**Driverless pallet stacker**

**Who needs it and why**
- Warehouse operators who move and stack pallets all day with too few drivers.
- They run the trucks themselves and pay for repairs, so wear parts must come out with ordinary tools.

**What it must do**
- Carry and stack 1500 kg, load centre 600 mm from the fork heel.
- Fork tops from 85 mm lowered to 2500 mm raised.
- Lift the rated load at 0.1 m/s or faster; travel at 1.5 m/s empty.
- Work an 8 h shift from a 24 V battery at 600 W average, and recharge unattended.

**What it must fit**
- Pallets 1000 mm wide and 1200 mm deep, open underneath, with entry openings 100 mm high. Centre blocks are up to 150 mm wide, outer blocks up to 100 mm.
- Length up to 1900 mm, width up to 1150 mm.
- Doors: no part fixed or lowered above 2400 mm.
- Turning on the spot inside 2600 mm.
- Mass up to 850 kg without load, for the site's floors and lifts.

**Where it works**
- Dry indoor halls, level sealed concrete, joints and sills up to 5 mm.
- People on foot share the aisles; ISO 3691-4 applies.

**Price and making**
- A middle-priced product. Downtime matters more to the buyer than the last saving in purchase price.
- 300 trucks a year.
- We are a steel fabrication and truck assembly shop. There is no money for hard tooling for single parts, and our press brake cannot fold deep, narrow channels.

**Design reasoning**

**What the brief turns into**

The payload weighs 14.7 kN and acts 600 mm ahead of the heel, a moment of 8.8 kN m there. The forks travel 2500 − 85 = 2415 mm. I measure x from the heel toward the cabinet and z from the floor.

**1. Legs under the forks**

A counterbalanced truck of 850 kg would need its centre of mass 1500 × 600 / 850 = 1060 mm behind the heel. The length limit leaves 750 mm of body behind 1150 mm forks, so the load must stand on legs. Legs outside the pallet make the truck 1000 + 2 × 139 = 1278 mm wide, over the limit. Since the pallets are open underneath, the legs go in with the forks. Each fork is an inverted channel, 180 mm wide, that drops over a leg whose top is 68 mm above the floor.

At about 9 kN a leg, the moment just ahead of the mast is 9 kN × 0.6 m = 5.4 kN m. Two 12.7 × 58 mm side bars alone would see 380 MPa, above the yield of S355. With 9.5 mm plates above and below they form a box at about 92 MPa.

**2. Where the rollers stand**

The bogies sit at x = −522 and the steered wheel at x = 355. With the wheel at 90 degrees the truck turns about the bogies and sweeps a 2298 mm circle. Rollers under the load centre would make it 2443 mm and halve the room left for path error. I take the tighter circle. The price is a load centre 78 mm outside the roller line, held down by the truck's own weight.

Two rollers per leg rock on a pin. They follow a height difference of 6.3 mm, and the leg clears the floor by 10 mm. Each roller's axle slides through both rockers and is held by a flush M4 set screw at either end. A pressed axle would need a press to change one worn roller.

**3. A two-stage mast**

With a single stage, even the carriage's lowest roller would rise to 61 + 2415 = 2476 mm, above the door. So an inner pair of channels runs in an outer pair. The cylinders lift the inner mast 1207.5 mm, and two leaf chains lift the carriage as much again.

- Each chain carries about 8 kN and breaks at 67 kN.
- Rollers of 80.4 mm run in an 81 mm groove.
- Above about 2.1 m of lift the top rollers leave their channels. The two lower pairs, 286 mm apart on the carriage, then take 14.7 kN × 0.765 m / 0.286 m / 2 = 19.7 kN a roller, 20.7 with own weight and sway.
- That is 794 MPa of line contact (√(690 N/mm × 115 400 / (π × 40.2))). An S355 track settles up to 4 × 355/√3 = 820 MPa. This is the tightest margin in the mast: 7% more load on a roller uses it up. What an off-centre pallet and a tilted roller add has to be worked out before release. Taller uprights would ease it but add weight high up.

**4. Two plungers**

A ball screw avoids oil but needs a brake that holds the full load. A plunger holds on a check valve and lowers by gravity, by a hand screw if the battery is dead. One central cylinder would stand in the wheel's turning sweep, which reaches x = 236, so one stands behind each outer upright.

- Force: 2 × (1500 + 129 kg carriage) + 124 kg inner mast gives 33.2 kN.
- Two 35 mm rods have 1924 mm², so 172 bar. Rods of 30 mm would need 235 bar, above the pump's 210.
- Buckling: the top tie's hole, 2 mm clear of the barrel all round, props it at z = 1330. At full height that leaves 2750 − 1330 = 1420 mm of rod free below the mast head. With pinned ends a 35 mm rod, of 73 700 mm⁴, fails there at π² × 210 000 × 73 700 / 1420² N = 75.8 kN; the 205 bar relief valve allows 19.7, a factor of 3.8. How far the mast's sway bends the rods is still to be checked.
- 6.4 L/min gives 55 mm/s at the rods and 111 mm/s at the forks.

**5. Forks and heel**

The fork is 6.35 mm S355, ordered in a cold-forming grade because it is folded at 8 mm inside radius. A weld straight across the heel would take all the bending. Instead the fork's top runs on under the face plate as a tongue, between two 8 mm straps and a 19 mm block, and ribs carry the flanges' load up behind the plate. I estimate 135 to 200 MPa at the heel, still to be tested. The fatigue life of its welds at that stress must be calculated first.

**6. One driven, steered wheel**

Two driven wheels could steer by their speeds. But a full load leaves only about 3.5 kN on the drive, and an uneven floor would share that unequally between them. One steered 230 mm wheel keeps all of it.

- Traction: 4.5 N m × 24, less losses, gives 99 N m, or 861 N at the tyre. Rolling 2269 kg at 2% takes 445 N.
- Speed: 3000 rpm / 24 on 230 mm is 1.5 m/s, but only 1.44 once the tyre has lost 10 mm. So the motor is wound for 3150 rpm, which gives 1.51 m/s on 220 mm; at the same 1.5 kW that costs 0.3 N m. The controller holds 1.5 m/s by the tyre's diameter, which is entered anew as it wears.
- Steering: turning the standing wheel takes about 0.8 × 7540 N × 19 mm = 115 N m, even with the whole truck on this wheel. The servo gives 250 N m through 50:1 and an 85/17 gear pair. A sealed slewing bearing carries the unit.
- Sprung casters on both sides steady the truck and leave load on the drive wheel. Two slotted shims under each side of its plate are drawn out as the tyre wears.

**7. Power, sensing and cables**

The battery is 24 V, 280 Ah lithium iron phosphate, and weighs about 71 kg. Its eight cells of 72 × 174 × 207 mm stand in a row of 576 mm, in a case of 650 × 192 × 270 mm. Side contacts charge it at a dock, and a separate socket wakes a flat one. Scanners hang in both cabinet corners. They do not look along the forks, so the truck goes forks first at only 0.3 m/s. With people in the aisles, a further safety scanner must watch ahead of the forks; where it sees past a load has to be worked out. The safety controller's 21 sockets are all taken, so this scanner and the tilt sensor need one with more, and room for it has to be found on the full electronics plate. None of the three is in the model below yet; the scanner and the tilt lock hold up its release.

The carriage's lead runs over a chain sheave in its own groove to a sprung tensioner with 15 mm of travel either way. The traction motor's leads hang in loops that take up the steering, and fixed leads are tied clear of them. Both cylinder hoses end in burst valves.

**Making 300 a year**

- **Chassis, mast, carriage:** mostly laser-cut plate, folded where it saves a weld, welded and powder-coated. Uprights are sawn from rolled mast channel.
- **Tower head:** too deep a channel for our brake, so two angles are butt-welded along the roof.
- **Front cover and top cap:** vacuum-formed ABS. One simple mould each suits the volume; every wall needs draft.
- **Pins, glands, pistons, sheaves:** turned; running seats are ground where needed.
- **Bought:** wheel gearbox, motors, slewing bearing, mast rollers, chains, power pack, casters, battery, sensors.

**Assembly**

1. Fit bogies and casters to the coated chassis.
2. Stand the cylinders in and connect their hose ends.
3. Slide the carriage into the inner mast, screw on its stop dogs, and lower both into the outer mast.
4. Screw the rods to the mast head, then the cylinder feet where the rods place them; equalise the chains.
5. Fit shims and drive unit, then the power pack.
6. Fit tower, cap, lights, bumper and scanners.
7. Fit drivers, panels, battery tray and battery; bleed the cylinders; hang the front cover.

**Service**

Four screws free the front cover. The battery slides out forwards after its clamp and stop. With tray, power pack, precharge parts, hoses and leads out of the way, eight M12 screws release the drive unit, which lifts up and out.

**Check against the brief**

- **1500 kg at 600 mm:** met in lifting force, 182 bar while rising against 205. Not shown for the tracks, as 794 of 820 MPa leaves out off-centre loads and tilted rollers, nor for the heel welds, whose fatigue life is still to be calculated. The tracks need grease, and both need a yearly inspection.
- **85 to 2500 mm:** met; 15 mm of air in the pallet opening.
- **Lift speed:** 0.111 m/s at rated flow. To be tested loaded, as 182 bar × 6.4 L/min puts 1.94 kW into the oil, and the motor's 2.2 kW must cover the pump's losses too. The required 0.1 m/s takes 1.75 kW, so the pump must be at least 80% efficient; its data sheet has to show that, or the motor must be larger.
- **1.5 m/s:** met, also once the tyre has lost 10 mm. That takes 3000 × 1.5 / 1.44 = 3125 rpm, and the motor gives 3150.
- **8 h:** met. 24 × 280 × 0.8 / 600 = 9 h when the battery has aged to 80% capacity, so that some charge is left to reach the dock. 205 Ah would save about 19 kg, but last 24 × 205 / 600 = 8.2 h when new and run empty, and miss the shift as it ages. The side contacts let it recharge unattended.
- **Size:** met, 1700 × 1004 × 2180 mm within 1900 × 1150 × 2400.
- **Pallet:** met; the forks span 320 to 680 mm, between blocks that leave 150 to 800.
- **Turning:** met, 2298 of 2600 mm.
- **Mass:** estimated at 769 of 850 kg, to which the parts not yet in the model must be added; to be weighed.
- **5 mm sills:** the bogies follow 6.3 mm. Missed from a standstill with full load: two 74 mm rollers against a square edge need 9 kN × 0.58 = 5.2 kN, and the drive peaks at 2.4 kN. With a run-up, to be tested. Larger rollers do not fit under the forks. Can the buyer ramp sills on laden routes 1 in 10, for 9 kN × 0.1 + 0.45 kN = 1.35 kN?
- **Repairs with ordinary tools:** met for bogies, casters and single load rollers, to be tried on the drive wheel. Not shown for mast rollers, chains and cylinder seals, whose removal still has to be planned and tried. A load roller is changed with its bogie out: two set screws are slackened and its axle slides out.
- **ISO 3691-4:** missed until the scanner ahead of the forks and the tilt lock are worked out; the rest is to be tested. At full height with full load I estimate tipping at 3.4 degrees, so it stacks on level floors only. A tilt sensor must lock the lift on any other; its limit comes from the test.
- **Price:** not costed; parts and labour at 300 trucks a year have to be added up before release.

design.py (build123d, millimetres) builds the pieces and their assembly, and ends with product, the parts list, where each made piece names the folder of its shop programs. Part 1 of 6:

FILE: design.py
"""Autonomous pallet stacker: 1500 kg, two-stage mast, forks from 85 to 2500 mm.

x runs from the fork heel toward the cabinet, y across, z up."""
import functools
import math

from build123d import *

# Stock sheet and plate
T1, T2, T3, T5, T6, T8, T10, T13, T16, T19, T38 = 1.9, 2.66, 3.04, 4.76, 6.35, 7.94, 9.53, 12.7, 15.88, 19.05, 38.1
PITCH = {3: 0.5, 4: 0.7, 5: 0.8, 6: 1.0, 8: 1.25, 10: 1.5, 12: 1.75, 16: 2.0}
CLEAR = {3: 3.4, 4: 4.5, 5: 5.5, 6: 6.6, 8: 9, 10: 11, 12: 13.5}
SINK = {6: 14.6, 8: 18.6, 12: 27.5}
CLINCH = {4: 5.4, 5: 6.4}  # holes for self-clinching nuts
DOWEL_PRESS = 0.02  # undersize of the reamer where a dowel is pressed in
EDGE_BREAK = 0.3  # chamfer on the cut edges that a hand meets; they are drawn square

# Outline and lift
LENGTH, WIDTH, HEIGHT, PAYLOAD = 1700, 1004, 2180, 1500
FORK_LOW, FORK_HIGH, FORK_NOW = 85, 2500, 1075  # top of the forks
STROKE = (FORK_HIGH - FORK_LOW) / 2  # the chains double it
MAST_RISE = (FORK_NOW - FORK_LOW) / 2

# Forks and carriage
FORK_LENGTH, FORK_WIDTH, FORK_DEPTH, FORK_Y, FORK_BEND = 1150, 180, 70, 250, 8
FORK_NOSE, FORK_TIP_WIDTH, FORK_TAPER_FROM, FORK_NOSE_DEPTH, FORK_NOSE_BEND = 98, 84, -100, 48, 9
CARRIAGE_HALF = FORK_Y + FORK_WIDTH / 2
CARRIAGE_DEPTH, CARRIAGE_SHOULDER, CARRIAGE_TOP, CARRIAGE_CHAMFER = 45, 449, 563, 30
BEAM_Z, UPPER_RIB_Z = 106, 385
TONGUE_END, TONGUE_CABLE = 74, 50  # a fork's top runs on under the face plate, between two straps and a heel block
STRAP_END, STRAP_TAPER, STRAP_TIP, STRAP_NOTCH, STRAP_GAP = -240, 140, 16, 52, 24  # the tip sensor's lead is bedded in sealant in the gap
RIB_BACK, RIB_TOP, RIB_CABLE, TIP_LEAD_Z = 112, 430, (TONGUE_CABLE, 172), 73.5
PALLET_CAMERA_X, PALLET_CAMERA_SCREWS, PALLET_SENSOR = 28, 30, (0, 45)  # the sensor faces the pallet's centre block, on the floor and lifted
JUNCTION_AT, JUNCTION_SCREWS, WIRE_X = (150, 45), 36, 150
TIP_SENSOR_Z = 62
CONDUIT_D, CONDUIT_X, CONDUIT_ANGLE = 12, (-1000, -330), 30  # a tube in each fork's inner bend; an M8 plug passes it
CONDUIT_Y = FORK_Y - FORK_WIDTH / 2 + T6 + FORK_BEND - (FORK_BEND - CONDUIT_D / 2) * math.cos(math.radians(CONDUIT_ANGLE))
CONDUIT_Z = FORK_LOW - T6 - FORK_BEND + (FORK_BEND - CONDUIT_D / 2) * math.sin(math.radians(CONDUIT_ANGLE))
CARRIAGE_SINK, CARRIAGE_OVERRUN = 1, 8  # beyond its travel it lands on the legs' soles, or its dogs meet the mast head
DOG_SCREWS, SPINE_WIDTH, SPINE_GAP = [(162, 396), (162, 450)], 64, 4
TENSIONER_X, TENSIONER_TRAVEL, TENSIONER_D, TENSIONER_FLANGE = 138, 15, 18, 3  # it takes up the carriage's lead either way
CABLE_SPRING_D, CABLE_SPRING_WIRE, CABLE_SPRING_COILS, CABLE_SPRING_FREE, CABLE_SPRING_FITTED = 26, 1.6, 5, 66, 38  # 12 to 40 N

# Legs and load rollers
LEG_INSIDE, LEG_LOW, LEG_TOP, LEG_SEAM, LEG_TIP, LEG_ROOT = 113.4, 10, 68, -396, -948, 74
LEG_KNEE, KNEE_RADIUS = 93, 55  # each leg brings 5.5 kN m into the chassis here
NOSE_LOW, SEAM_BEVEL, SEAM_ROOT = 19, 30, 2  # the bars meet in line, in a double V that is welded right through
LOAD_ROLLER_D, LOAD_ROLLER_WIDTH, LOAD_ROLLER_X, AXLE_D = 74, 93, (-580, -465), 20
AXLE_Z, NOSE_WIDTH = LOAD_ROLLER_D / 2, LEG_INSIDE + 2 * T13
SOLE_END = LOAD_ROLLER_X[1] + LOAD_ROLLER_D / 2 + 3  # the sole straps the seam
# A leg's two rollers share its 9 kN through a bogie, which rocks over steps of 6 mm
BOGIE_X, BOGIE_ARM = sum(LOAD_ROLLER_X) / 2, (LOAD_ROLLER_X[1] - LOAD_ROLLER_X[0]) / 2
ROCKER_RADIUS, BOGIE_BUSH, AXLE_SHIM = 21.5, 23, 1.5
ROCKER_GAP = LOAD_ROLLER_WIDTH + 2 * AXLE_SHIM + 0.4
BOGIE_RANGE = math.degrees(math.asin((LEG_TOP - T6 - AXLE_Z - ROCKER_RADIUS) / BOGIE_ARM))

# Mast: an inner pair of channels nested in an outer pair. They are rolled mast section in S355, drawn square
MAST_BACK, MAST_DEPTH, MAST_FLANGE, MAST_WALL, MAST_GAP = 79, 109, 46, 14, 3
MAST_X, MAST_FRONT = MAST_BACK + MAST_DEPTH / 2, MAST_BACK + MAST_DEPTH
OUTER_Y = FORK_Y + LEG_INSIDE / 2  # back of the web
INNER_Y = OUTER_Y - MAST_FLANGE - MAST_GAP
ROLLER_PLATE_Y = INNER_Y - MAST_FLANGE - MAST_GAP
OUTER_FOOT, INNER_FOOT, OUTER_TOP, HEAD_Z, HEAD_EAR = LEG_LOW + T10, 23, 1600, 1542, 103
MOUTH_FLARE, MOUTH_LENGTH = 2.5, 12  # ramps that lead the top rollers back into their channels
DOUBLER_WIDTH, DOUBLER_Z = 95, (1150, HEAD_Z - 4)  # keeps an outer upright from twisting above the top tie
STIFFENER_WIDTH, STIFFENER_THICK, STIFFENER_Z = 60, 20, (900, HEAD_Z + T38)  # the same for the top of an inner upright; it runs in the outer channel
HEAD_GUSSET_Y, HEAD_GUSSET_LOW = 199, 1400  # the dogs pass inside it
GUIDE_D, GUIDE_BORE, GUIDE_WIDTH, STEADY_D, STUB_SHANK = 80.4, 40, 30, 62, 25
STUB_COLLAR, GUIDE_SHIM, THRUST_CAP, THRUST_SPIGOT = 1.5, 1, 2, 4  # shims of 0 to 2 set the side play
GUIDE_Y = STUB_COLLAR + GUIDE_SHIM
# The outer two of three rollers carry 12 kN each. Above 2.1 m of lift the top ones run out, and the middle ones carry 20 kN, 20.7 with the mast's sway:
# 800 MPa of line contact, under the 820 up to which an S355 track settles and stops spreading.
INNER_ROLLER_Z, CARRIAGE_ROLLER_Z = (61, 368, 560), (61, 347, 515)
STEADY_ROLLER = (MAST_BACK - STEADY_D / 2 - 0.3, CARRIAGE_ROLLER_Z[-1])
CROSSBAR_Z, CROSSBAR_HEIGHT = 240, 55
SHEAVE_X, SHEAVE_Z, SHEAVE_D, SHEAVE_WIDTH, SHEAVE_PIN = 218, 1479, 116, 58, 25
SHEAVE_RIM, SHEAVE_DISH = 10, 2  # a raised rim on either face
CHAIN_Y, CHAIN_RADIUS, CABLE_GROOVE = 130, 53, 21
CHAIN_D, CHAIN_PITCH, CHAIN_PIN, CHAIN_LEAF, CHAIN_WIDTH = 15, 15.875, 5.94, 2.44, 22.8  # leaf chain BL544, ISO 4347: breaks at 67 kN, carries 8
CHAIN_PITCHES = 97  # from pin to pin; odd, for inner links at both anchors
LUG_GAP = SHEAVE_WIDTH + 4
ANCHOR_D, ANCHOR_HEAD, ANCHOR_PIN_Z, ANCHOR_SLOT, ANCHOR_SLOT_Y = 24, 32, 24, 5.2, 5.05
ANCHOR_SHANK, KEEPER_Z, KEEPER_D = 73, -68, 3  # each anchor takes up 18 mm of stretch

# Lift cylinders: 35 mm plungers in 40 mm bores. The oil stands on both sides of the piston, which only guides and stops
RAM_X, RAM_Y, ROD_D, BARREL_D, BARREL_BORE = 234, 298, 35, 50, 40
RAM_SEAT, BASE_HEIGHT, BASE_PILOT, PORT_HEIGHT, PISTON_LENGTH = 150, 55, 4, 38, 40
BARREL_Z, BARREL_TOP, SLEEVE_SOCKET, SLEEVE_LENGTH, SLEEVE_D = RAM_SEAT + BASE_HEIGHT, 1490, 10, 48, 62
GLAND_THREAD, GLAND_PITCH, GLAND_SEAT, GLAND_FLANGE = 52, 1.5, 46, 9
PISTON_Z = BARREL_Z + BASE_PILOT
ROD_Z = PISTON_Z + PISTON_LENGTH
GLAND_Z = BARREL_TOP - SLEEVE_SOCKET + SLEEVE_LENGTH  # underside of its flange
PORT_D, PORT_PITCH, PORT_CORE = 16.66, 1.337, 15  # G3/8
BARREL_HOLE, FOOT_HOLE = BARREL_D + 4, 16  # a cylinder floats 2 mm each way, and is screwed down where its rod puts it
TAPE, PISTON_TAPE, GLAND_TAPE = 1.55, (3, 18), (-26, -16)  # guide tapes: thickness, and the ends of their grooves
ROD_THREAD, ROD_PILOT, PILOT_LENGTH, LEAD_IN, BARREL_MOUTH = 16, 22, 6, (1.2, 2.1), 43  # the rod's lead-in is 30 degrees, ISO 5597
BLEED_Z, BLEED_SEAT, OIL_WAY, OIL_WAY_Z, CROSS_WAY = 13, 8, 6, 25, 4
WORKING_BAR, RELIEF_BAR = 190, 205  # the rated load takes 172 bar at rest and 182 rising
RAM_AREA = 2 * math.pi * (ROD_D / 2) ** 2

# Chassis
HALF_WIDTH = 395
INSIDE = HALF_WIDTH - T8
SIDE_BACK, SIDE_TOP, SIDE_FRONT = 158, 1440, 372
SKIRT_BACK, SKIRT_FRONT, SKIRT_FACE, SKIRT_FACET, SKIRT_BEND, SKIRT_LOW = 251, 516, 245, 10, 18, 62
FACE_HOLE, FACE_HOLE_Y, FACE_HOLE_Z, FLANK_HOLE, FLANK_HOLE_X = 11, 95, 158, 9, 296
DECK_TOP, DECK_INSIDE, BEAM_X, BULKHEAD_X, TIE_Z, TIE_FRONT = 232, 140, 195, 202, 1330, 368
DECK_Z, BULKHEAD_FACE, TIE_TOP = DECK_TOP - T19, BULKHEAD_X + T5, TIE_Z + T16
FLANK_HOLE_Z = DECK_Z - 8
GUSSET_Z = (600, 1000)
BUMPER_FRONT, BUMPER_SIDE, BUMPER_DEPTH, BUMPER_HEIGHT, BUMPER_CORNER = LENGTH - FORK_LENGTH, 455, 25, 25, 28
CARRIER_WALL, CARRIER_FLANGE = 3, 17
CARRIER_SCREWS = [(x, s * y) for s in (-1, 1) for x, y in ((290, 420), (440, 420), (515, 300), (515, 100))]
SCANNER_OUT, SCANNER_SIZE, SCANNER_LOW, SCANNER_WAIST, SCANNER_TOP = 47, 60, 108, 156, 208
SCANNER_WINDOW, SHROUD_FRONT = 44, SCANNER_OUT + SCANNER_SIZE / 2 + 6 + T2
SCANNER_SCREWS, SHROUD_SCREWS = [(e, f) for e in (40, 68) for f in (-18, 18)], [(26, 172), (68, 178)]
LIGHT_X, LIGHT_Z, LIGHT_LENGTH, LIGHT_WIDTH, LIGHT_SCREWS = 298, 896, 326, 22, 136
SIDE_SENSOR_X, SIDE_SENSOR_Z, SIDE_SENSOR_HEIGHT, SIDE_SENSOR_Y = 247, 1128, 130, 445
SIDE_SENSOR_SCREWS = [(290, SIDE_SENSOR_Z - 46), (290, SIDE_SENSOR_Z + 46)]
SIDE_SENSOR_CABLES = [(269, SIDE_SENSOR_Z - 38), (269, SIDE_SENSOR_Z + 38)]
CHARGE_AT, CHARGE_PITCH, CHARGE_STUDS, CHARGE_SCREWS, CHARGE_BLOCK = (325, 500), 60, 25, (52, 62), 12
CONTACT_BLOCK, CONTACT_CORNER = (63, 73), 8
INLET_AT, INLET_HALF, INLET_SCREWS, INLET_FLANGE = (350, 682), (20, 34), 44, 4  # socket for a charger's lead
HOSE_Y, ELBOW_TOP, ELBOW_HOLE, HOSE_HOLE, HOSE_BEND = 226, 250, 36, 26, 100
BUMPER_LEAD, LEAD_HOLE, CABLE_HOLE = (235, 355), 11, 20  # an M12 plug passes the larger hole's grommet
# The switches sense the mast's crossbar across 2.5 mm, set by their threads, in the last 6 mm of the stroke at either end
SWITCH_DOWN, SWITCH_UP = (-190, CROSSBAR_Z + 6), (50, CROSSBAR_Z + CROSSBAR_HEIGHT + STROKE - 6)
ENCODER_SCREWS, ENCODER_Z, ENCODER_CABLE = 72, 56, (-110, 55)

# Casters
CASTER_X, CASTER_Y, CASTER_D, CASTER_TRAIL, CASTER_TOP, CASTER_TRAVEL = 394, 278, 125, 35, 155, 15
CASTER_PINS = [(x, y) for x in (-42, 42) for y in (-32, 32)]
CASTER_PIN_D, CASTER_PIN_PLAY, CASTER_BUSH_D, CASTER_BUSH_FLANGE = 16, 0.2, 22, 3  # the bushes are 52 long, and slide at any friction under 0.7
# 490 N a caster, 900 at its stop: laden, 3.5 kN stay on a new drive wheel, and 2.7 kN when wear and a hollow have let it down 15 mm.
SPRING_SEAT, SPRING_D, SPRING_WIRE, SPRING_COILS, SPRING_FREE = 10, 32, 3, 5, 63
SPRING_FITTED = DECK_Z - CASTER_BUSH_FLANGE - CASTER_TOP - SPRING_SEAT

# Drive and steering unit, about its own upright axis
DRIVE_X, WHEEL_D, WHEEL_WIDTH, LAYSHAFT_Y = 355, 230, 75, 62
HELICAL_RATIO, BEVEL_RATIO = 48 / 14, 7
BEARER_Y, BEARER_HALF, BEARER_WIDTH, BEARER_HEIGHT, BEARER_SCREWS = 157.5, 132, 25, 70, (-115, -75, 75, 115)
BEARER_THREAD, DRIVE_SHIMS = 29, 2  # a shim comes out of each side for every 5 mm that the tyre loses in diameter
PLATE_Z = DECK_TOP + BEARER_HEIGHT + DRIVE_SHIMS * T2
PLATE_TOP = PLATE_Z + T19
RING_BORE, RING_D, RING_HEIGHT, RING_INNER_PCD, RING_OUTER_PCD = 90, 210, 25, 115, 187
RING_Z, RING_PILOT = PLATE_Z - RING_HEIGHT, 160
MODULE, GEAR_TEETH, PINION_TEETH, BACKLASH, GEAR_FACE, GEAR_HEIGHT, GEAR_SINK = 2.5, 85, 17, 0.15, 25, 56, 13
GEAR_TOP, STEER_Y = PLATE_Z + GEAR_HEIGHT, MODULE * (GEAR_TEETH + PINION_TEETH) / 2
PINION_FACE, PINION_BORE, KEY = 29, 16, 5
PINION_Z = GEAR_TOP + 2 - PINION_FACE
MOTOR_PILOT, MOTOR_PCD, MOTOR_FLANGE, MOTOR_LENGTH, BRAKE_LENGTH = 95, 130, 12, 184, 45  # 110 mm servo frame
MOUNT_HEIGHT, MOUNT_ROOF, MOUNT_HALF, MOUNT_Y, REDUCER_PILOT, REDUCER_PCD = 60, 12, 62, (88, 190), 50, 70
MOUNT_SCREWS = [(x, y) for x in (-51, 51) for y in (124, 176)]
MOUNT_DOWELS = [(-51, 150), (51, 150)]
MOUNT_TOP, BRAKE_TOP = PLATE_TOP + MOUNT_HEIGHT, GEAR_TOP + MOTOR_LENGTH + BRAKE_LENGTH
WHEEL_PCD, WHEEL_WEB = 76, (-34, -22)
STEER_RANGE, LIMIT_ANGLE, LIMIT_RADIUS = 90, 109, 114  # the gearbox trips a switch at 95 degrees
STOP_ANGLE, STOP_RADIUS, STOP_D, STOP_LENGTH = 125, 120, 26, 46  # and meets a stop at 100

# Power pack, battery and electrics
PUMP_X, PUMP_Y, PUMP_SHELF = 352, -282, 490
PUMP_Z, PUMP_SCREWS = PUMP_SHELF + T10, [(x, y) for x in (-55, 30) for y in (-82, 82)]
PUMP_HOSE, PRESSURE_PORT, PRESSURE_THREAD = (RAM_X, -HOSE_Y), (70, 25, 45), 13.16  # G1/4
LEDGE_TOP, LEDGE_Y, TRAY_SCREW_X, CLAMP_X = 790, 355, 296, 348
BATTERY_BACK, BATTERY_DEPTH, BATTERY_WIDTH, BATTERY_HEIGHT = 276, 192, 650, 270
BATTERY_Z = LEDGE_TOP + T5
BATTERY_TOP = BATTERY_Z + BATTERY_HEIGHT
TRAY_FRONT, TRAY_LIP, TRAY_APRON = BATTERY_BACK + BATTERY_DEPTH + 2, 30, 42
BATTERY_STOP_SCREWS = [(y, LEDGE_TOP - 24) for y in (-210, -70, 70, 210)]
PANEL_X = 264 + T3  # face of the electronics plate and of the power panel
PLATE_MID, PLATE_HALF = 1195, 85
PLATE_SCREWS = [(y, PLATE_MID + s * (PLATE_HALF + 16)) for y in (-220, 0, 220) for s in (-1, 1)]
POWER_PANEL_SCREWS = [(196, z) for z in (430, 580, 730)]
# Units with two fixing ears: y, z, width over the ears, height, depth, rows of M12 sockets, rows of studs
ROUTER, COMPUTER = (-305, PLATE_MID, 94, 110, 35, (2, 2), ()), (-150, PLATE_MID, 196, 130, 60, (7, 6), ())
SAFETY, CONVERTER = (195, PLATE_MID, 124, 150, 60, (5, 4, 4, 4, 4), ()), (310, PLATE_MID, 90, 120, 45, (2, 2, 2), ())
TRACTION_DRIVER, STEERING_DRIVER = (-70, 715, 196, 110, 55, (4,), (5,)), (105, 715, 124, 110, 45, (3, 3), (3,))
PRECHARGE_RELAY, PRECHARGE_RESISTOR = (-110, 630, 80, 50, 35, (1,), (2,)), (-110, 585, 90, 30, 20, (), (2,))
BULKHEAD_UNITS = (TRACTION_DRIVER, STEERING_DRIVER, PRECHARGE_RELAY, PRECHARGE_RESISTOR)
FUSE, BUSBAR = (290, 720, 116, 60, 28, (), (2, 2)), (290, 645, 116, 60, 28, (), (3, 3))
MAIN_CONTACTOR, CHARGE_CONTACTOR = (275, 555, 90, 90, 60, (1,), (2,)), (275, 450, 90, 70, 60, (1,), (2,))
BRANCH_FUSES = (290, 360, 116, 60, 28, (), (1, 3))
CABLE_RUN_X = 215  # leads run down the bulkhead, tied at these (y, z)
TIE_SPOTS = [(-175, 420), (-175, 700), (-175, 940), (-37, 520), (10, 940), (105, 940), (155, 940), (175, 380), (175, 620), (175, 900), (185, 820), (185, 1000)]
# Leads that pass the steering gear or the wheel are tied to bulkhead, crossbeam, drive plate and battery tray, and the pump's lies in clips
LIMIT_X, LIMIT_Y = LIMIT_RADIUS * math.sin(math.radians(LIMIT_ANGLE)), LIMIT_RADIUS * math.cos(math.radians(LIMIT_ANGLE))
REAR_LIMIT_X, FRONT_LIMIT_X, LIMIT_LEAD_Z, RISER_Y = DRIVE_X - LIMIT_X, DRIVE_X + LIMIT_X, PLATE_TOP + 19.5, -50
TIE_RISE, PLATE_RUN_Y, ENCODER_RUN_Z = CABLE_RUN_X - BULKHEAD_FACE, -135, 300
PLATE_RUN_Z, BEAM_RUN_X = PLATE_TOP + TIE_RISE, BEAM_X + T13 + TIE_RISE
LIMIT_TIES = [(LIMIT_Y, 380), (RISER_Y, 380), (RISER_Y, 600)]
LEVEL_TIES = [(-100, PLATE_RUN_Z), *[(y, ENCODER_RUN_Z) for y in (-80, 0, 80)]]
BEAM_TIES = [(ENCODER_CABLE[0], z) for z in (130, 210)]
PLATE_TIES = [(FRONT_LIMIT_X, -105, 0), *[(DRIVE_X + x, PLATE_RUN_Y, 90) for x in (-60, 60)]]  # x, y and turn
TRAY_RUN_X, TRAY_RUN_Z, TRAY_TIES = 450, LEDGE_TOP - TIE_RISE, (-180, 0, 180)
CLIP_X, CLIP_Y, CLIP_REACH, CLIP_RISE, CLIP_TAB = 120, (-135, 0, 135), 19, 7, 1.2
CLIP_RUN_X, CLIP_RUN_Z = DRIVE_X + CLIP_X + CLIP_REACH, PLATE_TOP + CLIP_RISE
SOCKET_PITCH, STUD_PITCH, TERMINAL_HEIGHT = 20, 30, 10
FAN_AT, FAN_SCREWS, SPEAKER_AT = (-120, PLATE_MID), 35.75, (120, PLATE_MID)
BOARD_AT, BOARD_SIZE, BOARD_THICKNESS, BOARD_STANDOFF = (40, PLATE_MID), (160, 110), 1.6, 8
BOARD_HOLES = [(u, v) for u in (-74, 0, 74) for v in (-49, 49)]
BOARD_SOCKETS = [(u, -35) for u in range(-60, 61, 15)] + [(u, 35) for u in range(-60, 46, 15)] + [(-30, -49)]

# Covers
OVERRUN, FLANK_ANGLE, CREASE_RADIUS = 25, 19, 6
COVER_AT, COVER_LEAN, COVER_HEIGHT, COVER_WALL = (406, 234), 1.9, 1031, 3.7
COVER_CORNER, COVER_FACE, COVER_CROWN = 129, 322, [(122, -40), (135, 590), (129, 1060)]
GROOVE_TOP, GROOVE_END, LIP_FRONT, LIP_HEIGHT, LIP_SHELF, BRIDGE_HALF = 98, 69, 110, 28, 47, 80
PANEL_FLOOR, PANEL_FOOT, PANEL_HALF, PANEL_TAPER = 118, 254, 140, 5.3
POCKET_DEPTH, POCKET_WALL, POCKET_LENGTH, POCKET_HEIGHT, POCKET_TOP, POCKET_PITCH, POCKETS = 5.5, 40, 82, 44, 934, 131, 7
UPPER_TAB_Z, UPPER_TAB_SCREW, LOWER_TAB_Z, LOWER_TAB_SCREW, TAB_WIDTH = 897, -100, 100, (-71, 41), 22
ROOF_BACK, ROOF_TOP, ROOF_SLOPE, ROOF_CHAMFER = 246, 1571, 12, 37
CAP_X, CAP_FRONT, CAP_FACE, CAP_FOOT, CAP_RAKE, CAP_POCKET_Z, CAP_WALL = SIDE_FRONT + 1, 490, 324, 1346, 10, 1414, 3
CAP_SCREWS = [(76, y) for y in (-275, -110, 110, 275)]  # along the cap's underside
BAND_LOW, BAND_FRONT, BAND_SIDE, BAND_ANGLE, BAND_Z, STOP_BUTTON_ALONG = 1265.5, 478, 392, 26, 1312, 54
KEY_Y, SOCKET_Y, RESET_Y, BUTTON_HOLE = 0, 215, -205, 22.5  # 22 mm panel holes
ANTENNA_ALONG, ANTENNA_Y = 80, 265
TIE_CABLES = [(315, -ANTENNA_Y), (315, ANTENNA_Y), (245, SWITCH_UP[0])]
DATA_PLATE = (250, 341, 1443, 1477)

# Tower
TOWER_BACK, TOWER_FRONT, TOWER_HALF, TOWER_SEAM, TOWER_TOP, TOWER_NOSE = 268, 338, 75, 1920, 2120, 520
TOWER_X, SHELF_Z, HEAD_SEAM, BEACON_X, BEACON_D = (TOWER_BACK + TOWER_FRONT) / 2, 2060, 48, 405, 56
TOWER_SCREWS = [(TOWER_X + x, y) for x in (-17, 17) for y in (-52, 52)]
TOWER_DOWELS, TOWER_HOLE = [(TOWER_X, -40), (TOWER_X, 40)], 46
LIDAR_X, LIDAR_LOW, LIDAR_SCREWS = 476, 2005, [(x, y) for x in (-24, 24) for y in (-60, 60)]
HEAD_CAMERA_SCREWS = [(508, -30), (508, 30)]
CAMERA_AT, CAMERA_TILT, CAMERA_HALF, CAMERA_SCREWS = (442, 1930), 38, 55, (-12, 14)
CAMERA_BRACKET_SCREWS, CAMERA_CABLE_Z = [(-32, 1975), (32, 1975)], 1960
SCREEN_BACK, SCREEN_FRONT, SCREEN_HALF, SCREEN_LOW, SCREEN_TOP = 362, 402, 137, 1603, 1844
GLASS_HALF, GLASS_LOW, GLASS_TOP, NECK, NECK_Z = 126, 1669, 1833, 100, 1740
NECK_SCREWS = [(y, NECK_Z + z) for y in (-42.5, 42.5) for z in (-42.5, 42.5)]
SCREEN_SCREWS = [(y, z) for y in (-105, 105) for z in (1690, 1810)]
HOUSING_SCREWS, SELECTOR_Z, LAMP_Y = [(382, 1690), (382, 1798)], 1637, -42

# ---------------------------------------------------------------- sketch and feature tools
X, Y, Z = Vector(1, 0, 0), Vector(0, 1, 0), Vector(0, 0, 1)
SIDES = (-1, 1)
CUT = Mode.SUBTRACT


def sin(a):
    return math.sin(math.radians(a))


def cos(a):
    return math.cos(math.radians(a))


def tan(a):
    return math.tan(math.radians(a))


def level(z):
    """Sketch plane (x, y) at height z; pads rise from it."""
    return Plane.XY.offset(z)


def lengthwise(y):
    """Sketch plane (x, z) at y; pads run toward -y."""
    return Plane.XZ.offset(-y)


def crosswise(x):
    """Sketch plane (y, z) at x; pads run toward +x."""
    return Plane.YZ.offset(x)


def rounded(points, closed=True):
    """Lines and corner arcs through points (u, v) or (u, v, corner radius)."""
    spots, corners = [Vector(p[0], p[1]) for p in points], []
    for k, (p, here) in enumerate(zip(points, spots)):
        if len(p) < 3 or not p[2]:
            corners.append((here, None, here))
            continue
        back, on = (spots[k - 1] - here).normalized(), (spots[(k + 1) % len(spots)] - here).normalized()
        half = back.get_angle(on) / 2
        reach = p[2] / tan(half)
        corners.append((here + back * reach, here + (back + on).normalized() * (p[2] / sin(half) - p[2]), here + on * reach))
    edges = []
    for k, (start, middle, end) in enumerate(corners):
        if middle is not None:
            edges.append(Edge.make_three_point_arc(start, middle, end))
        ahead = corners[(k + 1) % len(corners)][0]
        if (closed or k < len(corners) - 1) and (ahead - end).length > 1e-6:
            edges.append(Edge.make_line(end, ahead))
    return Wire(edges)


def outline(points):
    return Face(rounded(points))


def rect(u0, u1, v0, v1, r=0):
    return [(u0, v0, r), (u1, v0, r), (u1, v1, r), (u0, v1, r)]


def about_v(half):
    """An outline and its mirror image in v."""
    return [*half, *[(p[0], -p[1], *p[2:]) for p in reversed(half)]]


def about_u(half):
    """An outline and its mirror image in u."""
    return [*half, *[(-p[0], p[1], *p[2:]) for p in reversed(half)]]


def folded(line, t, r):
    """Section of a folded sheet: line is one skin, the metal lies to its left, r is the inside radius."""
    spots = [Vector(*p) for p in line]
    ways = [(b - a).normalized() for a, b in zip(spots, spots[1:])]
    skin, other = [], []
    for here, a, b in zip(spots, [ways[0], *ways], [*ways, ways[-1]]):
        turn = a.cross(b).Z
        across = here + Z.cross(a + b) * (t / (1 + a.dot(b)))
        radii = (0, 0) if abs(turn) < 1e-9 else (r + t, r) if turn > 0 else (r, r + t)
        skin.append((here.X, here.Y, radii[0]))
        other.append((across.X, across.Y, radii[1]))
    return skin + other[::-1]


def pad(plane, points, depth, mode=Mode.ADD):
    """Extrudes an outline from its sketch plane."""
    extrude(plane * outline(points), amount=abs(depth), dir=plane.z_dir * math.copysign(1, depth), mode=mode)


def block(x0, x1, y0, y1, z0, z1, r=0, mode=Mode.ADD):
    pad(level(z0), rect(x0, x1, y0, y1, r), z1 - z0, mode)


def spin(profile, mode=Mode.ADD, at=Plane.XY):
    """Revolves a profile (radius, height) about the z axis of at."""
    revolve(at * (Plane.XZ * outline(profile)), Axis(at.origin, at.z_dir), mode=mode)


def bosses(spots, along, d, length, mode=Mode.ADD):
    with Locations(*[Plane(Vector(spot), z_dir=along) for spot in spots]):
        Cylinder(d / 2, length, align=(Align.CENTER, Align.CENTER, Align.MIN), mode=mode)


def holes(spots, along, d, depth):
    bosses(spots, along, d, depth, CUT)


def blind_threads(spots, along, d, depth):
    """Tapped blind holes: the thread, three pitches of tap drill under it, and the drill's point."""
    core, floor = (d - PITCH[d]) / 2, depth + 3 * PITCH[d]
    for spot in spots:
        spin([(0, 0), (d / 2, 0), (d / 2, depth), (core, depth), (core, floor), (0, floor + core / tan(59))], CUT, Plane(Vector(spot), z_dir=along))


def sunk_holes(spots, along, d, depth):
    """Clearance holes, countersunk for ISO 10642 screws."""
    bore, rim = CLEAR[d] / 2, SINK[d] / 2
    for spot in spots:
        spin([(0, 0), (rim, 0), (bore, rim - bore), (bore, depth), (0, depth)], CUT, Plane(Vector(spot), z_dir=along))


def circle_of(count, d, start=0, z=0):
    return [(d / 2 * cos(start + k * 360 / count), d / 2 * sin(start + k * 360 / count), z) for k in range(count)]


def faceted(faces, inset, radius=0):
    """A convex body behind faces (point, outward direction), each moved in by inset, with rounded edges."""
    with BuildPart() as body:
        Box(4000, 4000, 4000)
        for point, way in faces:
            split(bisect_by=Plane(Vector(point), z_dir=way).offset(-inset), keep=Keep.BOTTOM)
        if radius:
            fillet(body.edges(), radius - inset)
    return body.part


def creases(body, least=8):
    """Edges ahead of x = 0 at which a cover's skin turns by more than so many degrees."""
    normals = {}
    for face in body.faces():
        for edge in (e for e in face.edges() if e.length > 1e-3 and (e @ 0.5).X > 0 and (e @ 0.5).Z > 1 - OVERRUN):
            normals.setdefault(edge, []).append(face.normal_at(edge @ 0.5))
    return [edge for edge, pair in normals.items() if pair[0].get_angle(pair[-1]) > least]


def both_sides(*faces):
    return [((x, s * y, z), (u, s * v, w)) for (x, y, z), (u, v, w) in faces for s in SIDES]


# ---------------------------------------------------------------- formed covers
CAP_FLOOR = Plane((CAP_X, 0, CAP_FOOT), x_dir=(cos(CAP_RAKE), 0, sin(CAP_RAKE)), z_dir=(-sin(CAP_RAKE), 0, cos(CAP_RAKE)))
ROOF = Plane((ROOF_BACK, 0, ROOF_TOP), x_dir=(cos(ROOF_SLOPE), 0, -sin(ROOF_SLOPE)), z_dir=(sin(ROOF_SLOPE), 0, cos(ROOF_SLOPE)))
COVER_PLACE = Pos(COVER_AT[0], 0, COVER_AT[1]) * Rot(0, -COVER_LEAN, 0)


def roof(x):
    return ROOF_TOP - (x - ROOF_BACK) * tan(ROOF_SLOPE)


def cap_screw_spots(above, origin=CAP_X):
    return [CAP_FLOOR.from_local_coords((u, y, above)) - X * origin for u, y in CAP_SCREWS]


def on_cover(x, z):
    """(x, z) of a point that is given in the leaning cover's coordinates."""
    spot = (COVER_PLACE * Pos(x, 0, z)).position
    return spot.X, spot.Z


COVER_SCREWS = [on_cover(UPPER_TAB_SCREW, UPPER_TAB_Z), on_cover(LOWER_TAB_SCREW[0], LOWER_TAB_Z - LOWER_TAB_SCREW[1])]


def flank(angle):
    """Plane on a cover's +y flank: origin on the rim, x along the flank, z outward."""
    return Plane((0, HALF_WIDTH, 0), x_dir=(cos(angle), -sin(angle), 0), z_dir=(sin(angle), cos(angle), 0))


def flank_pocket(start, length, height, inset):
    """A shallow pocket in flank coordinates; its front end is a ramp, for draft."""
    faces = [((0, 0, -POCKET_DEPTH), (0, 0, -1)), ((0, 0, 30), (0, 0, 1)), ((start, 0, 0), (-sin(POCKET_WALL), 0, -cos(POCKET_WALL))),
             ((start + length, 0, 0), (sin(FLANK_ANGLE - 4), 0, -cos(FLANK_ANGLE - 4))), *both_sides(((0, height / 2, 0), (0, sin(POCKET_WALL), -cos(POCKET_WALL))))]
    return faceted(faces, -inset, 8)


def foot_groove(inset):
    """Round-nosed wedges that take the groove and the lip's set-back out of the cover's +y half; a bridge stays in the middle."""
    def shelf(start, end, angle):
        way, run = Vector(cos(angle), sin(angle), tan(LIP_SHELF)), (Vector(end) - Vector(start)).normalized()
        return start, run * way.dot(run) - way

    front, corner = ((COVER_CORNER, 0, GROOVE_TOP), (-cos(26), 0, sin(26))), ((COVER_CORNER - 4, COVER_FACE, GROOVE_TOP), (-cos(40), -sin(40), 0.42))
    side, bridge = ((0, HALF_WIDTH, GROOVE_END), (-sin(22), -cos(22), 0.22)), ((LIP_FRONT, BRIDGE_HALF, LIP_HEIGHT), (-1, -0.9, -0.33))
    lip = [(LIP_FRONT, 0, LIP_HEIGHT), (LIP_FRONT, COVER_FACE, LIP_HEIGHT), (76, 369, 40), (0, HALF_WIDTH, GROOVE_END - 1)]
    wedges = [[front, (lip[0], -X)], [corner, (lip[1], (-cos(38), -sin(38), 0))],
              [front, shelf(*lip[:2], 0), bridge], [corner, shelf(*lip[1:3], 38)], [side, shelf(*lip[2:], 90 - FLANK_ANGLE)]]
    return [faceted(faces, -inset, 7) for faces in wedges]


@functools.cache
def cover_form(inset=0.0):
    """The blue cover's outer skin, or the skin that lies inset under it; it runs on past rim and foot."""
    side = ((0, HALF_WIDTH, 0), (sin(FLANK_ANGLE), cos(FLANK_ANGLE), 0))
    back, foot = ((-OVERRUN, 0, 0), (-1, 0, 0)), ((0, 0, -OVERRUN), (0, 0, -1))
    panel = faceted([((PANEL_FLOOR, 0, 0), (-1, 0, 0)), ((250, 0, 0), (1, 0, 0)), ((0, 0, 1300), (0, 0, 1)), ((PANEL_FLOOR, 0, PANEL_FOOT), (-cos(21), 0, -sin(21))),
                     *both_sides(((PANEL_FLOOR, PANEL_HALF, PANEL_FOOT), (-cos(32), sin(32), -sin(32) * tan(PANEL_TAPER))))], -inset, 24)
    with BuildPart() as hull:
        add(faceted([back, foot, ((0, 0, COVER_HEIGHT), (sin(4), 0, cos(4))), *both_sides(side, ((COVER_CORNER, COVER_FACE, 0), (cos(38), sin(38), 0)))], inset))
        with BuildSketch(lengthwise(500)):
            with BuildLine():
                crown = ThreePointArc(*[(x - inset, z) for x, z in COVER_CROWN])
                Polyline(crown @ 1, (-99, COVER_CROWN[2][1]), (-99, COVER_CROWN[0][1]), crown @ 0)
            make_face()
        extrude(amount=1000, dir=-Y, mode=Mode.INTERSECT)
        fillet([e for e in hull.edges() if e.length > COVER_HEIGHT and e.center().X > 50], 28 - inset)
        add(panel, mode=CUT)
        fillet([e for e in hull.edges() if e.bounding_box().min.Z > COVER_HEIGHT - 20 and e.center().X > 0], 9 - inset)
    pockets = [Pos(0, 0, POCKET_TOP - k * POCKET_PITCH) * flank(FLANK_ANGLE).location * flank_pocket(9, POCKET_LENGTH, POCKET_HEIGHT, inset) for k in range(POCKETS)]
    with BuildPart() as form:
        add(hull.part)
        for cutter in foot_groove(inset) + pockets:
            add([cutter, cutter.mirror(Plane.XZ)], mode=CUT)
        fillet(creases(form.part), CREASE_RADIUS - inset)
    return form.part


def make_front_cover():
    with BuildPart() as cover:
        add(cover_form())
        block(0, 200, -500, 500, 0, 1100, mode=Mode.INTERSECT)
        add(cover_form(COVER_WALL), mode=CUT)
    return cover.part


@functools.cache
def cap_form(inset=0.0):
    """The top cap's outer skin, or the skin that lies inset under it; its origin is on the rim plane at floor level."""
    top, shoulder, nose = roof(CAP_X), roof(CAP_X) - ROOF_CHAMFER, CAP_FRONT - CAP_X
    up = Vector(sin(ROOF_SLOPE), 0, cos(ROOF_SLOPE))
    side, corner = Vector(sin(FLANK_ANGLE), cos(FLANK_ANGLE), 0), Vector(cos(38), sin(38), 0)
    brow = shoulder - nose * tan(ROOF_SLOPE)
    with BuildPart() as form:
        add(faceted([((-OVERRUN, 0, 0), (-1, 0, 0)), ((0, 0, top), up), ((nose, 0, 0), X), ((nose, 0, brow), X + up * 0.45), ((0, 0, CAP_FOOT), (sin(CAP_RAKE), 0, -cos(CAP_RAKE))),
                     *both_sides(((0, HALF_WIDTH, 0), side), ((0, HALF_WIDTH, shoulder), (side + up)),
                                 ((nose, CAP_FACE, 0), corner), ((nose, CAP_FACE, brow + 2), (corner + up * 0.7)))], inset, 11))
        pocket = Pos(0, 0, CAP_POCKET_Z) * flank(FLANK_ANGLE).location * flank_pocket(5, POCKET_LENGTH, POCKET_HEIGHT + 4, inset)
        add([pocket, pocket.mirror(Plane.XZ)], mode=CUT)
        fillet(creases(form.part), CREASE_RADIUS - inset)
    return form.part


def make_top_cap():
    with BuildPart() as cap:
        add(cap_form())
        block(0, 200, -500, 500, 1300, 1600, mode=Mode.INTERSECT)
        add(cap_form(CAP_WALL), mode=CUT)
        holes(cap_screw_spots(-1), CAP_FLOOR.z_dir, 7, CAP_WALL + 2)
    return cap.part


def make_cap_nut_plate():
    """Bonded inside the cap, over each of its screws."""
    with BuildPart() as plate:
        block(-13, 13, -20, 20, 0, T5, 4)
        holes([(0, 0, 0)], Z, 5, T5)
    return plate.part


def cover_tab(reach, tail, screws):
    """A strip that is bonded inside the cover's flank and lies against the side plate, whose inside is y = 0."""
    knee = (T8 - COVER_WALL / cos(FLANK_ANGLE)) / tan(FLANK_ANGLE)
    with BuildPart() as tab:
        pad(level(-tail), folded([(knee + 45 * cos(FLANK_ANGLE), -45 * sin(FLANK_ANGLE)), (knee, 0), (reach, 0)], T3, 3), 2 * tail)
        pad(lengthwise(5), about_v([(80, TAB_WIDTH / 2), (-25, TAB_WIDTH / 2), (-55, tail), (reach, tail, 4)]), 40, Mode.INTERSECT)
        holes([(x, 0, z) for x, z in screws], -Y, CLINCH[5], T3)
    return tab.part


def make_upper_cover_tab():
    return cover_tab(UPPER_TAB_SCREW - 14, TAB_WIDTH / 2, [(UPPER_TAB_SCREW, 0)])


def make_lower_cover_tab():
    x, z = LOWER_TAB_SCREW
    return cover_tab(x - 14, z + 12, [(x, -z), (x, z)])


def make_hood():
    """Steel roof between the side plates, notched for mast head, chains and tower."""
    chamfer = ROOF_CHAMFER * cos(ROOF_SLOPE)
    section = about_u([(HALF_WIDTH, -200), (HALF_WIDTH, -chamfer), (HALF_WIDTH - chamfer, 0)])
    with BuildPart() as hood:
        pad(Plane(ROOF.origin - ROOF.x_dir * 60, x_dir=Y, z_dir=ROOF.x_dir), folded(section, T2, 8), 260)
        block(ROOF_BACK, SIDE_FRONT, -500, 500, SIDE_TOP, 1700, mode=Mode.INTERSECT)
        pad(ROOF.offset(1), about_v([(97, TOWER_HALF + 2, 3), (42, TOWER_HALF + 2, 3), (42, 178, 6), (22, 178, 6), (22, 335, 6), (-20, 335)]), -5, CUT)
        holes([ROOF.from_local_coords((ANTENNA_ALONG, s * ANTENNA_Y, 1)) for s in SIDES], -ROOF.z_dir, 16.5, 5)
    return hood.part


BAND_FLANK = Plane((SIDE_FRONT + T2 * sin(BAND_ANGLE), BAND_SIDE, 0), x_dir=(cos(BAND_ANGLE), -sin(BAND_ANGLE), 0), z_dir=(sin(BAND_ANGLE), cos(BAND_ANGLE), 0))
STOP_BUTTON = BAND_FLANK.origin + BAND_FLANK.x_dir * STOP_BUTTON_ALONG + Z * BAND_Z


def make_switch_band():
    start, brow = BAND_FLANK.origin, CAP_FOOT + (BAND_FRONT - CAP_X) * tan(CAP_RAKE)
    plan = about_v([(start.X, -start.Y), (BAND_FRONT, -start.Y + (BAND_FRONT - start.X) * tan(BAND_ANGLE))])
    rim = brow - 8
    with BuildPart() as band:
        pad(level(BAND_LOW), folded(plan, T2, 22), rim - BAND_LOW)
        flange = [(BAND_FRONT, rim), (BAND_FRONT, brow), (BAND_FRONT - 46 * cos(CAP_RAKE), brow - 46 * sin(CAP_RAKE))]
        pad(lengthwise(300), folded(flange, T2, 3), 600)
        rake = BAND_FLANK.offset(1) * outline([(-1, -CAP_FOOT + 2), (84, -rim), (-1, -rim - 5)])
        for face in (rake, rake.mirror(Plane.XZ)):
            extrude(face, amount=5, both=True, mode=CUT)
        for s in SIDES:
            way = Vector(BAND_FLANK.z_dir.X, s * BAND_FLANK.z_dir.Y, 0)
            holes([(STOP_BUTTON.X, s * STOP_BUTTON.Y, BAND_Z)], -way, BUTTON_HOLE, T2)
        holes([(BAND_FRONT, y, BAND_Z) for y in (KEY_Y, SOCKET_Y)], -X, BUTTON_HOLE, T2)
        holes([(BAND_FRONT, RESET_Y, BAND_Z)], -X, 12.5, T2)
        holes(cap_screw_spots(0, 0), -CAP_FLOOR.z_dir, CLEAR[5], T2)
    return band.part


def make_data_plate():
    x0, x1, z0, z1 = DATA_PLATE
    with BuildPart() as plate:
        pad(lengthwise(0), rect(x0, x1, z0, z1, 2), 0.76)
    return plate.part


# ---------------------------------------------------------------- chassis weldment
SKIRT_CORNER = SKIRT_FRONT - (HALF_WIDTH - SKIRT_FACE) * tan(SKIRT_FACET)
CORNER_TURN, CORNER_RADIUS = (90 - SKIRT_FACET) / 2, SKIRT_BEND + T8


def corner(side):
    """Plane at the centre of a skirt corner; x points out along its bisector."""
    centre = (SKIRT_CORNER - CORNER_RADIUS * tan(CORNER_TURN), side * (HALF_WIDTH - CORNER_RADIUS), 0)
    return Plane(centre, x_dir=(sin(CORNER_TURN), side * cos(CORNER_TURN), 0), z_dir=Z)


def beside_corner(along, out=0):
    """In corner coordinates: a point so far along the skirt from the end of the bend, and so far out from it."""
    r = CORNER_RADIUS + out
    return r * cos(CORNER_TURN) - along * sin(CORNER_TURN), r * sin(CORNER_TURN) + along * cos(CORNER_TURN)

def skirt_line(inset):
    """Facet and corner of the skirt's +y half, moved in by inset."""
    return [(SKIRT_FRONT - inset, SKIRT_FACE - inset * tan(SKIRT_FACET / 2), CORNER_RADIUS - inset), (SKIRT_CORNER - inset * tan(CORNER_TURN), HALF_WIDTH - inset, CORNER_RADIUS - inset)]


MAST_EAR = [(SIDE_BACK + 4, INSIDE), (SIDE_BACK + 4, OUTER_Y), (MAST_FRONT, OUTER_Y), (MAST_FRONT, INNER_Y + 8), (BULKHEAD_X, INNER_Y + 8)]  # grips an outer upright
TIE_EAR = [MAST_EAR[0], (SIDE_BACK + 4, OUTER_Y + T13), (MAST_FRONT, OUTER_Y + T13), *MAST_EAR[3:]]  # and its doubler
SCANNER_HOLE = corner(1).from_local_coords((-28, 0))
CHARGE_SPOTS = [(CHARGE_AT[0] + u * CHARGE_SCREWS[0], CHARGE_AT[1] + v * CHARGE_SCREWS[1]) for u in SIDES for v in SIDES]
CHARGE_BOLTS = [(CHARGE_AT[0] + u * CHARGE_STUDS, CHARGE_AT[1] + v * CHARGE_PITCH / 2) for v in SIDES for u in SIDES]
INLET_SPOTS = [(INLET_AT[0], INLET_AT[1] + s * INLET_SCREWS) for s in SIDES]


def side_plate(charging):
    foot, knee = COVER_AT[0] - 1, COVER_AT[1] + COVER_HEIGHT
    across = lambda spots: [(x, 0, z) for x, z in spots]
    with BuildPart() as plate:
        pad(lengthwise(0), [(SIDE_BACK, 12, 12), (198, 12, 12), (215, 30), (SKIRT_BACK - 3, 30), (SKIRT_BACK - 3, DECK_TOP), (foot, DECK_TOP), (foot - (knee - DECK_TOP) * tan(COVER_LEAN), knee),
                            (SIDE_FRONT, knee + 2), (SIDE_FRONT, SIDE_TOP), (ROOF_BACK - 3, SIDE_TOP), (232, 1428), (SIDE_BACK, 1393, 10)], T8)
        pad(lengthwise(0), [(291, 1367, 10), (332, 1367, 10), (332, 1415, 22), (291, 1415, 10)], T8, CUT)  # lifting eye
        holes(across([(283, 620)]), -Y, 36, T8)
        holes(across([(279, 1309)]), -Y, 9, T8)
        holes(across([(LIGHT_X, LIGHT_Z)]), -Y, LEAD_HOLE, T8)
        holes(across(SIDE_SENSOR_CABLES), -Y, CABLE_HOLE, T8)
        holes(across([(LIGHT_X, LIGHT_Z + s * LIGHT_SCREWS) for s in SIDES]), -Y, CLEAR[4], T8)
        holes(across(SIDE_SENSOR_SCREWS), -Y, 5, T8)
        holes(across(COVER_SCREWS), -Y, CLEAR[6], T8)
        if charging:
            x, z = CHARGE_AT
            pad(lengthwise(0), rect(x - 42, x + 42, z - 47, z + 47, 12), T8, CUT)
            holes(across(CHARGE_SPOTS), -Y, 6, T8)
            (x, z), (u, v) = INLET_AT, INLET_HALF
            pad(lengthwise(0), rect(x - u - 1, x + u + 1, z - v - 1, z + v + 1, 7), T8, CUT)
            holes(across(INLET_SPOTS), -Y, 5, T8)
    return plate.part


def make_side_plate():
    return side_plate(False)


def make_charging_side_plate():
    return side_plate(True)


def make_skirt():
    half = [(SKIRT_BACK, -HALF_WIDTH), (SKIRT_CORNER, -HALF_WIDTH), (SKIRT_FRONT, -SKIRT_FACE)]
    with BuildPart() as skirt:
        pad(level(SKIRT_LOW), folded(about_v(half), T8, SKIRT_BEND), DECK_TOP - SKIRT_LOW)
        for s in SIDES:
            pad(corner(s).offset(SCANNER_LOW - 4), about_v([(40, 10), beside_corner(SCANNER_WINDOW, 5), beside_corner(SCANNER_WINDOW, -15)]), SCANNER_TOP - SCANNER_LOW + 4, CUT)
            holes([(SKIRT_FRONT, s * FACE_HOLE_Y, FACE_HOLE_Z)], -X, FACE_HOLE, T8)
            holes([(FLANK_HOLE_X, s * HALF_WIDTH, FLANK_HOLE_Z)], -s * Y, FLANK_HOLE, T8)
    return skirt.part


def bumper_line(inset=0):
    """The back of the rubber edge, moved in by inset."""
    side, front = BUMPER_SIDE - BUMPER_DEPTH - inset, BUMPER_FRONT - BUMPER_DEPTH - inset
    return about_v([(SKIRT_BACK - 3, -side), (front, -side, BUMPER_CORNER - inset)])


def make_bumper_rail(tapped=True):
    """Flush with the inside of the skirt, 7 mm clear of the casters' sweep."""
    inner = [(SKIRT_BACK - 3, INSIDE), *skirt_line(T8)[::-1]]
    with BuildPart() as rail:
        pad(level(SKIRT_LOW - T16), bumper_line(CARRIER_WALL) + about_v(inner), T16)
        if tapped:
            blind_threads([(x, y, SKIRT_LOW - T16) for x, y in CARRIER_SCREWS], Z, 5, 9)
    return rail.part


def make_guard_roof():
    with BuildPart() as plate:
        half = [(SHROUD_FRONT, 36, 6), beside_corner(120, 6), beside_corner(120)]
        pad(level(0), [*half, (CORNER_RADIUS / cos(CORNER_TURN), 0, CORNER_RADIUS), *about_v(half)[3:]], T6)
        holes([(e, f, 0) for e, f in SCANNER_SCREWS], Z, CLEAR[4], T6)
    return plate.part


SHROUD_HALF = SCANNER_SIZE / 2 + 3 + T2
SCANNER_LUG = SHROUD_HALF - T2 - 0.1


def make_guard_shroud():
    """Its front is cut back so that the scanner can be lowered and drawn out under it."""
    with BuildPart() as shroud:
        pad(level(SCANNER_WAIST + 1), folded(about_v([(14, -SHROUD_HALF), (SHROUD_FRONT, -SHROUD_HALF)]), T2, 3), SCANNER_TOP - SCANNER_WAIST - 1)
        block(SHROUD_FRONT - 10, SHROUD_FRONT, -SHROUD_HALF, SHROUD_HALF, SCANNER_WAIST, SCANNER_WAIST + 9, mode=CUT)
        pad(crosswise(SHROUD_FRONT - T2), rect(-23, 23, SCANNER_WAIST + 16, SCANNER_TOP - 8, 3), T2, CUT)  # window on the scanner's display
        holes([(x, -SHROUD_HALF, z) for x, z in SHROUD_SCREWS], Y, 5, 2 * SHROUD_HALF)
    return shroud.part


def make_guard_back():
    """Closes the scanner's window against the caster; the scanner's lead passes over it."""
    with BuildPart() as back:
        pad(level(SCANNER_LOW - 10), folded(about_v([beside_corner(SCANNER_WINDOW + 24, -T8), beside_corner(SCANNER_WINDOW + 2, -T8)])[::-1], T2, 3), 70)
    return back.part


def make_guard_wing():
    with BuildPart() as wing:
        pad(level(-T5 / 2), [(16, SHROUD_HALF), (46, SHROUD_HALF), (46, SHROUD_HALF + 4), beside_corner(120, 5), beside_corner(120), beside_corner(46)], T5)
    return wing.part


def make_deck():
    """One of the two plates beside the drive; it guides a caster and a cylinder."""
    with BuildPart() as deck:
        pad(level(-T19 / 2), [(BULKHEAD_X, DECK_INSIDE), (SKIRT_FRONT - T8, DECK_INSIDE), *skirt_line(T8), *MAST_EAR], T19)
        through = lambda spots, d: holes([(x, y, -T19 / 2) for x, y in spots], Z, d, T19)
        through([(RAM_X, RAM_Y)], BARREL_HOLE)
        through([(CASTER_X + x, CASTER_Y + y) for x, y in CASTER_PINS], CASTER_BUSH_D)
        through([(RAM_X, HOSE_Y)], ELBOW_HOLE)
        through([BUMPER_LEAD, (SCANNER_HOLE.X, SCANNER_HOLE.Y)], CABLE_HOLE)
    return deck.part


def make_crossbeam():
    with BuildPart() as beam:
        pad(crosswise(BEAM_X), about_u([(INSIDE, 30), (INSIDE, DECK_Z), (DECK_INSIDE, DECK_Z), (DECK_INSIDE, DECK_TOP)]), T13)
        holes([(BEAM_X, s * ENCODER_SCREWS, ENCODER_Z) for s in SIDES], X, 5, T13)
        holes([(BEAM_X, *ENCODER_CABLE)], X, CABLE_HOLE, T13)
    return beam.part


def make_cylinder_seat():
    with BuildPart() as seat:
        pad(level(RAM_SEAT - T19), about_v([(BEAM_X + T13, -45), (RAM_X + 30, -30, 15)]), T19)
        holes([(RAM_X, 0, RAM_SEAT)], -Z, FOOT_HOLE, T19)
    return seat.part


def ears(unit):
    """(y, z) of the screws of an electrical unit."""
    y, z, width, height, *_ = unit
    return [(y + s * (width / 2 - 7), z + v) for s in SIDES for v in ((-height / 2 + 12, height / 2 - 12) if width > 120 else (0,))]


BULKHEAD_EARS = [spot for sizes in BULKHEAD_UNITS for spot in ears(sizes)]
FAN_SPOTS = [(FAN_AT[0] + u * FAN_SCREWS, FAN_AT[1] + v * FAN_SCREWS) for u in SIDES for v in SIDES]
SPEAKER_SPOTS = [(SPEAKER_AT[0] + u * FAN_SCREWS, SPEAKER_AT[1] + v * FAN_SCREWS) for u in SIDES for v in SIDES]


def make_bulkhead():
    with BuildPart() as wall:
        pad(crosswise(BULKHEAD_X), rect(-INSIDE, INSIDE, DECK_TOP, TIE_Z), T5)
        through = lambda spots, d: holes([(BULKHEAD_X, y, z) for y, z in spots], X, d, T5)
        through(PLATE_SCREWS + POWER_PANEL_SCREWS + BULKHEAD_EARS, 5)
        through(FAN_SPOTS + SPEAKER_SPOTS, 4)
        through([SWITCH_DOWN], 12)
        for y, z in (FAN_AT, SPEAKER_AT, (-120, 450), (0, 450), (120, 450)):  # air slots
            with BuildSketch(crosswise(BULKHEAD_X)):
                with Locations((y, z)), GridLocations(0, 13, 1, 5):
                    SlotOverall(58, 7)
            extrude(amount=T5, mode=CUT)
    return wall.part


def make_top_tie():
    """Joins the outer uprights, anchors the chains and carries the tower."""
    with BuildPart() as tie:
        pad(level(TIE_Z), about_v([(TIE_FRONT, INSIDE), *TIE_EAR]), T16)
        through = lambda spots, d: holes([(x, y, TIE_Z) for x, y in spots], Z, d, T16)
        through([(RAM_X, s * RAM_Y) for s in SIDES], BARREL_HOLE)
        through([(SHEAVE_X + CHAIN_RADIUS, s * CHAIN_Y) for s in SIDES], CLEAR[12])
        through([(SHEAVE_X + CHAIN_RADIUS, CHAIN_Y - CABLE_GROOVE)], 12)
        through(TOWER_SCREWS, CLEAR[10])
        through(TOWER_DOWELS, 8 - DOWEL_PRESS)
        through([(TOWER_X, 0)], TOWER_HOLE)
        through(TIE_CABLES, CABLE_HOLE)
    return tie.part


def make_mast_gusset():
    with BuildPart() as gusset:
        pad(level(-T10 / 2), [(BULKHEAD_X, INSIDE), *MAST_EAR], T10)
    return gusset.part


def make_switch_post():
    y, z = SWITCH_UP
    with BuildPart() as post:
        pad(crosswise(BULKHEAD_X), [(y - 22, TIE_TOP), (y + 22, TIE_TOP), (y + 18, z + 18, 10), (y - 18, z + 18, 10)], T5)
        holes([(BULKHEAD_X, y, z)], X, 12, T5)
    return post.part
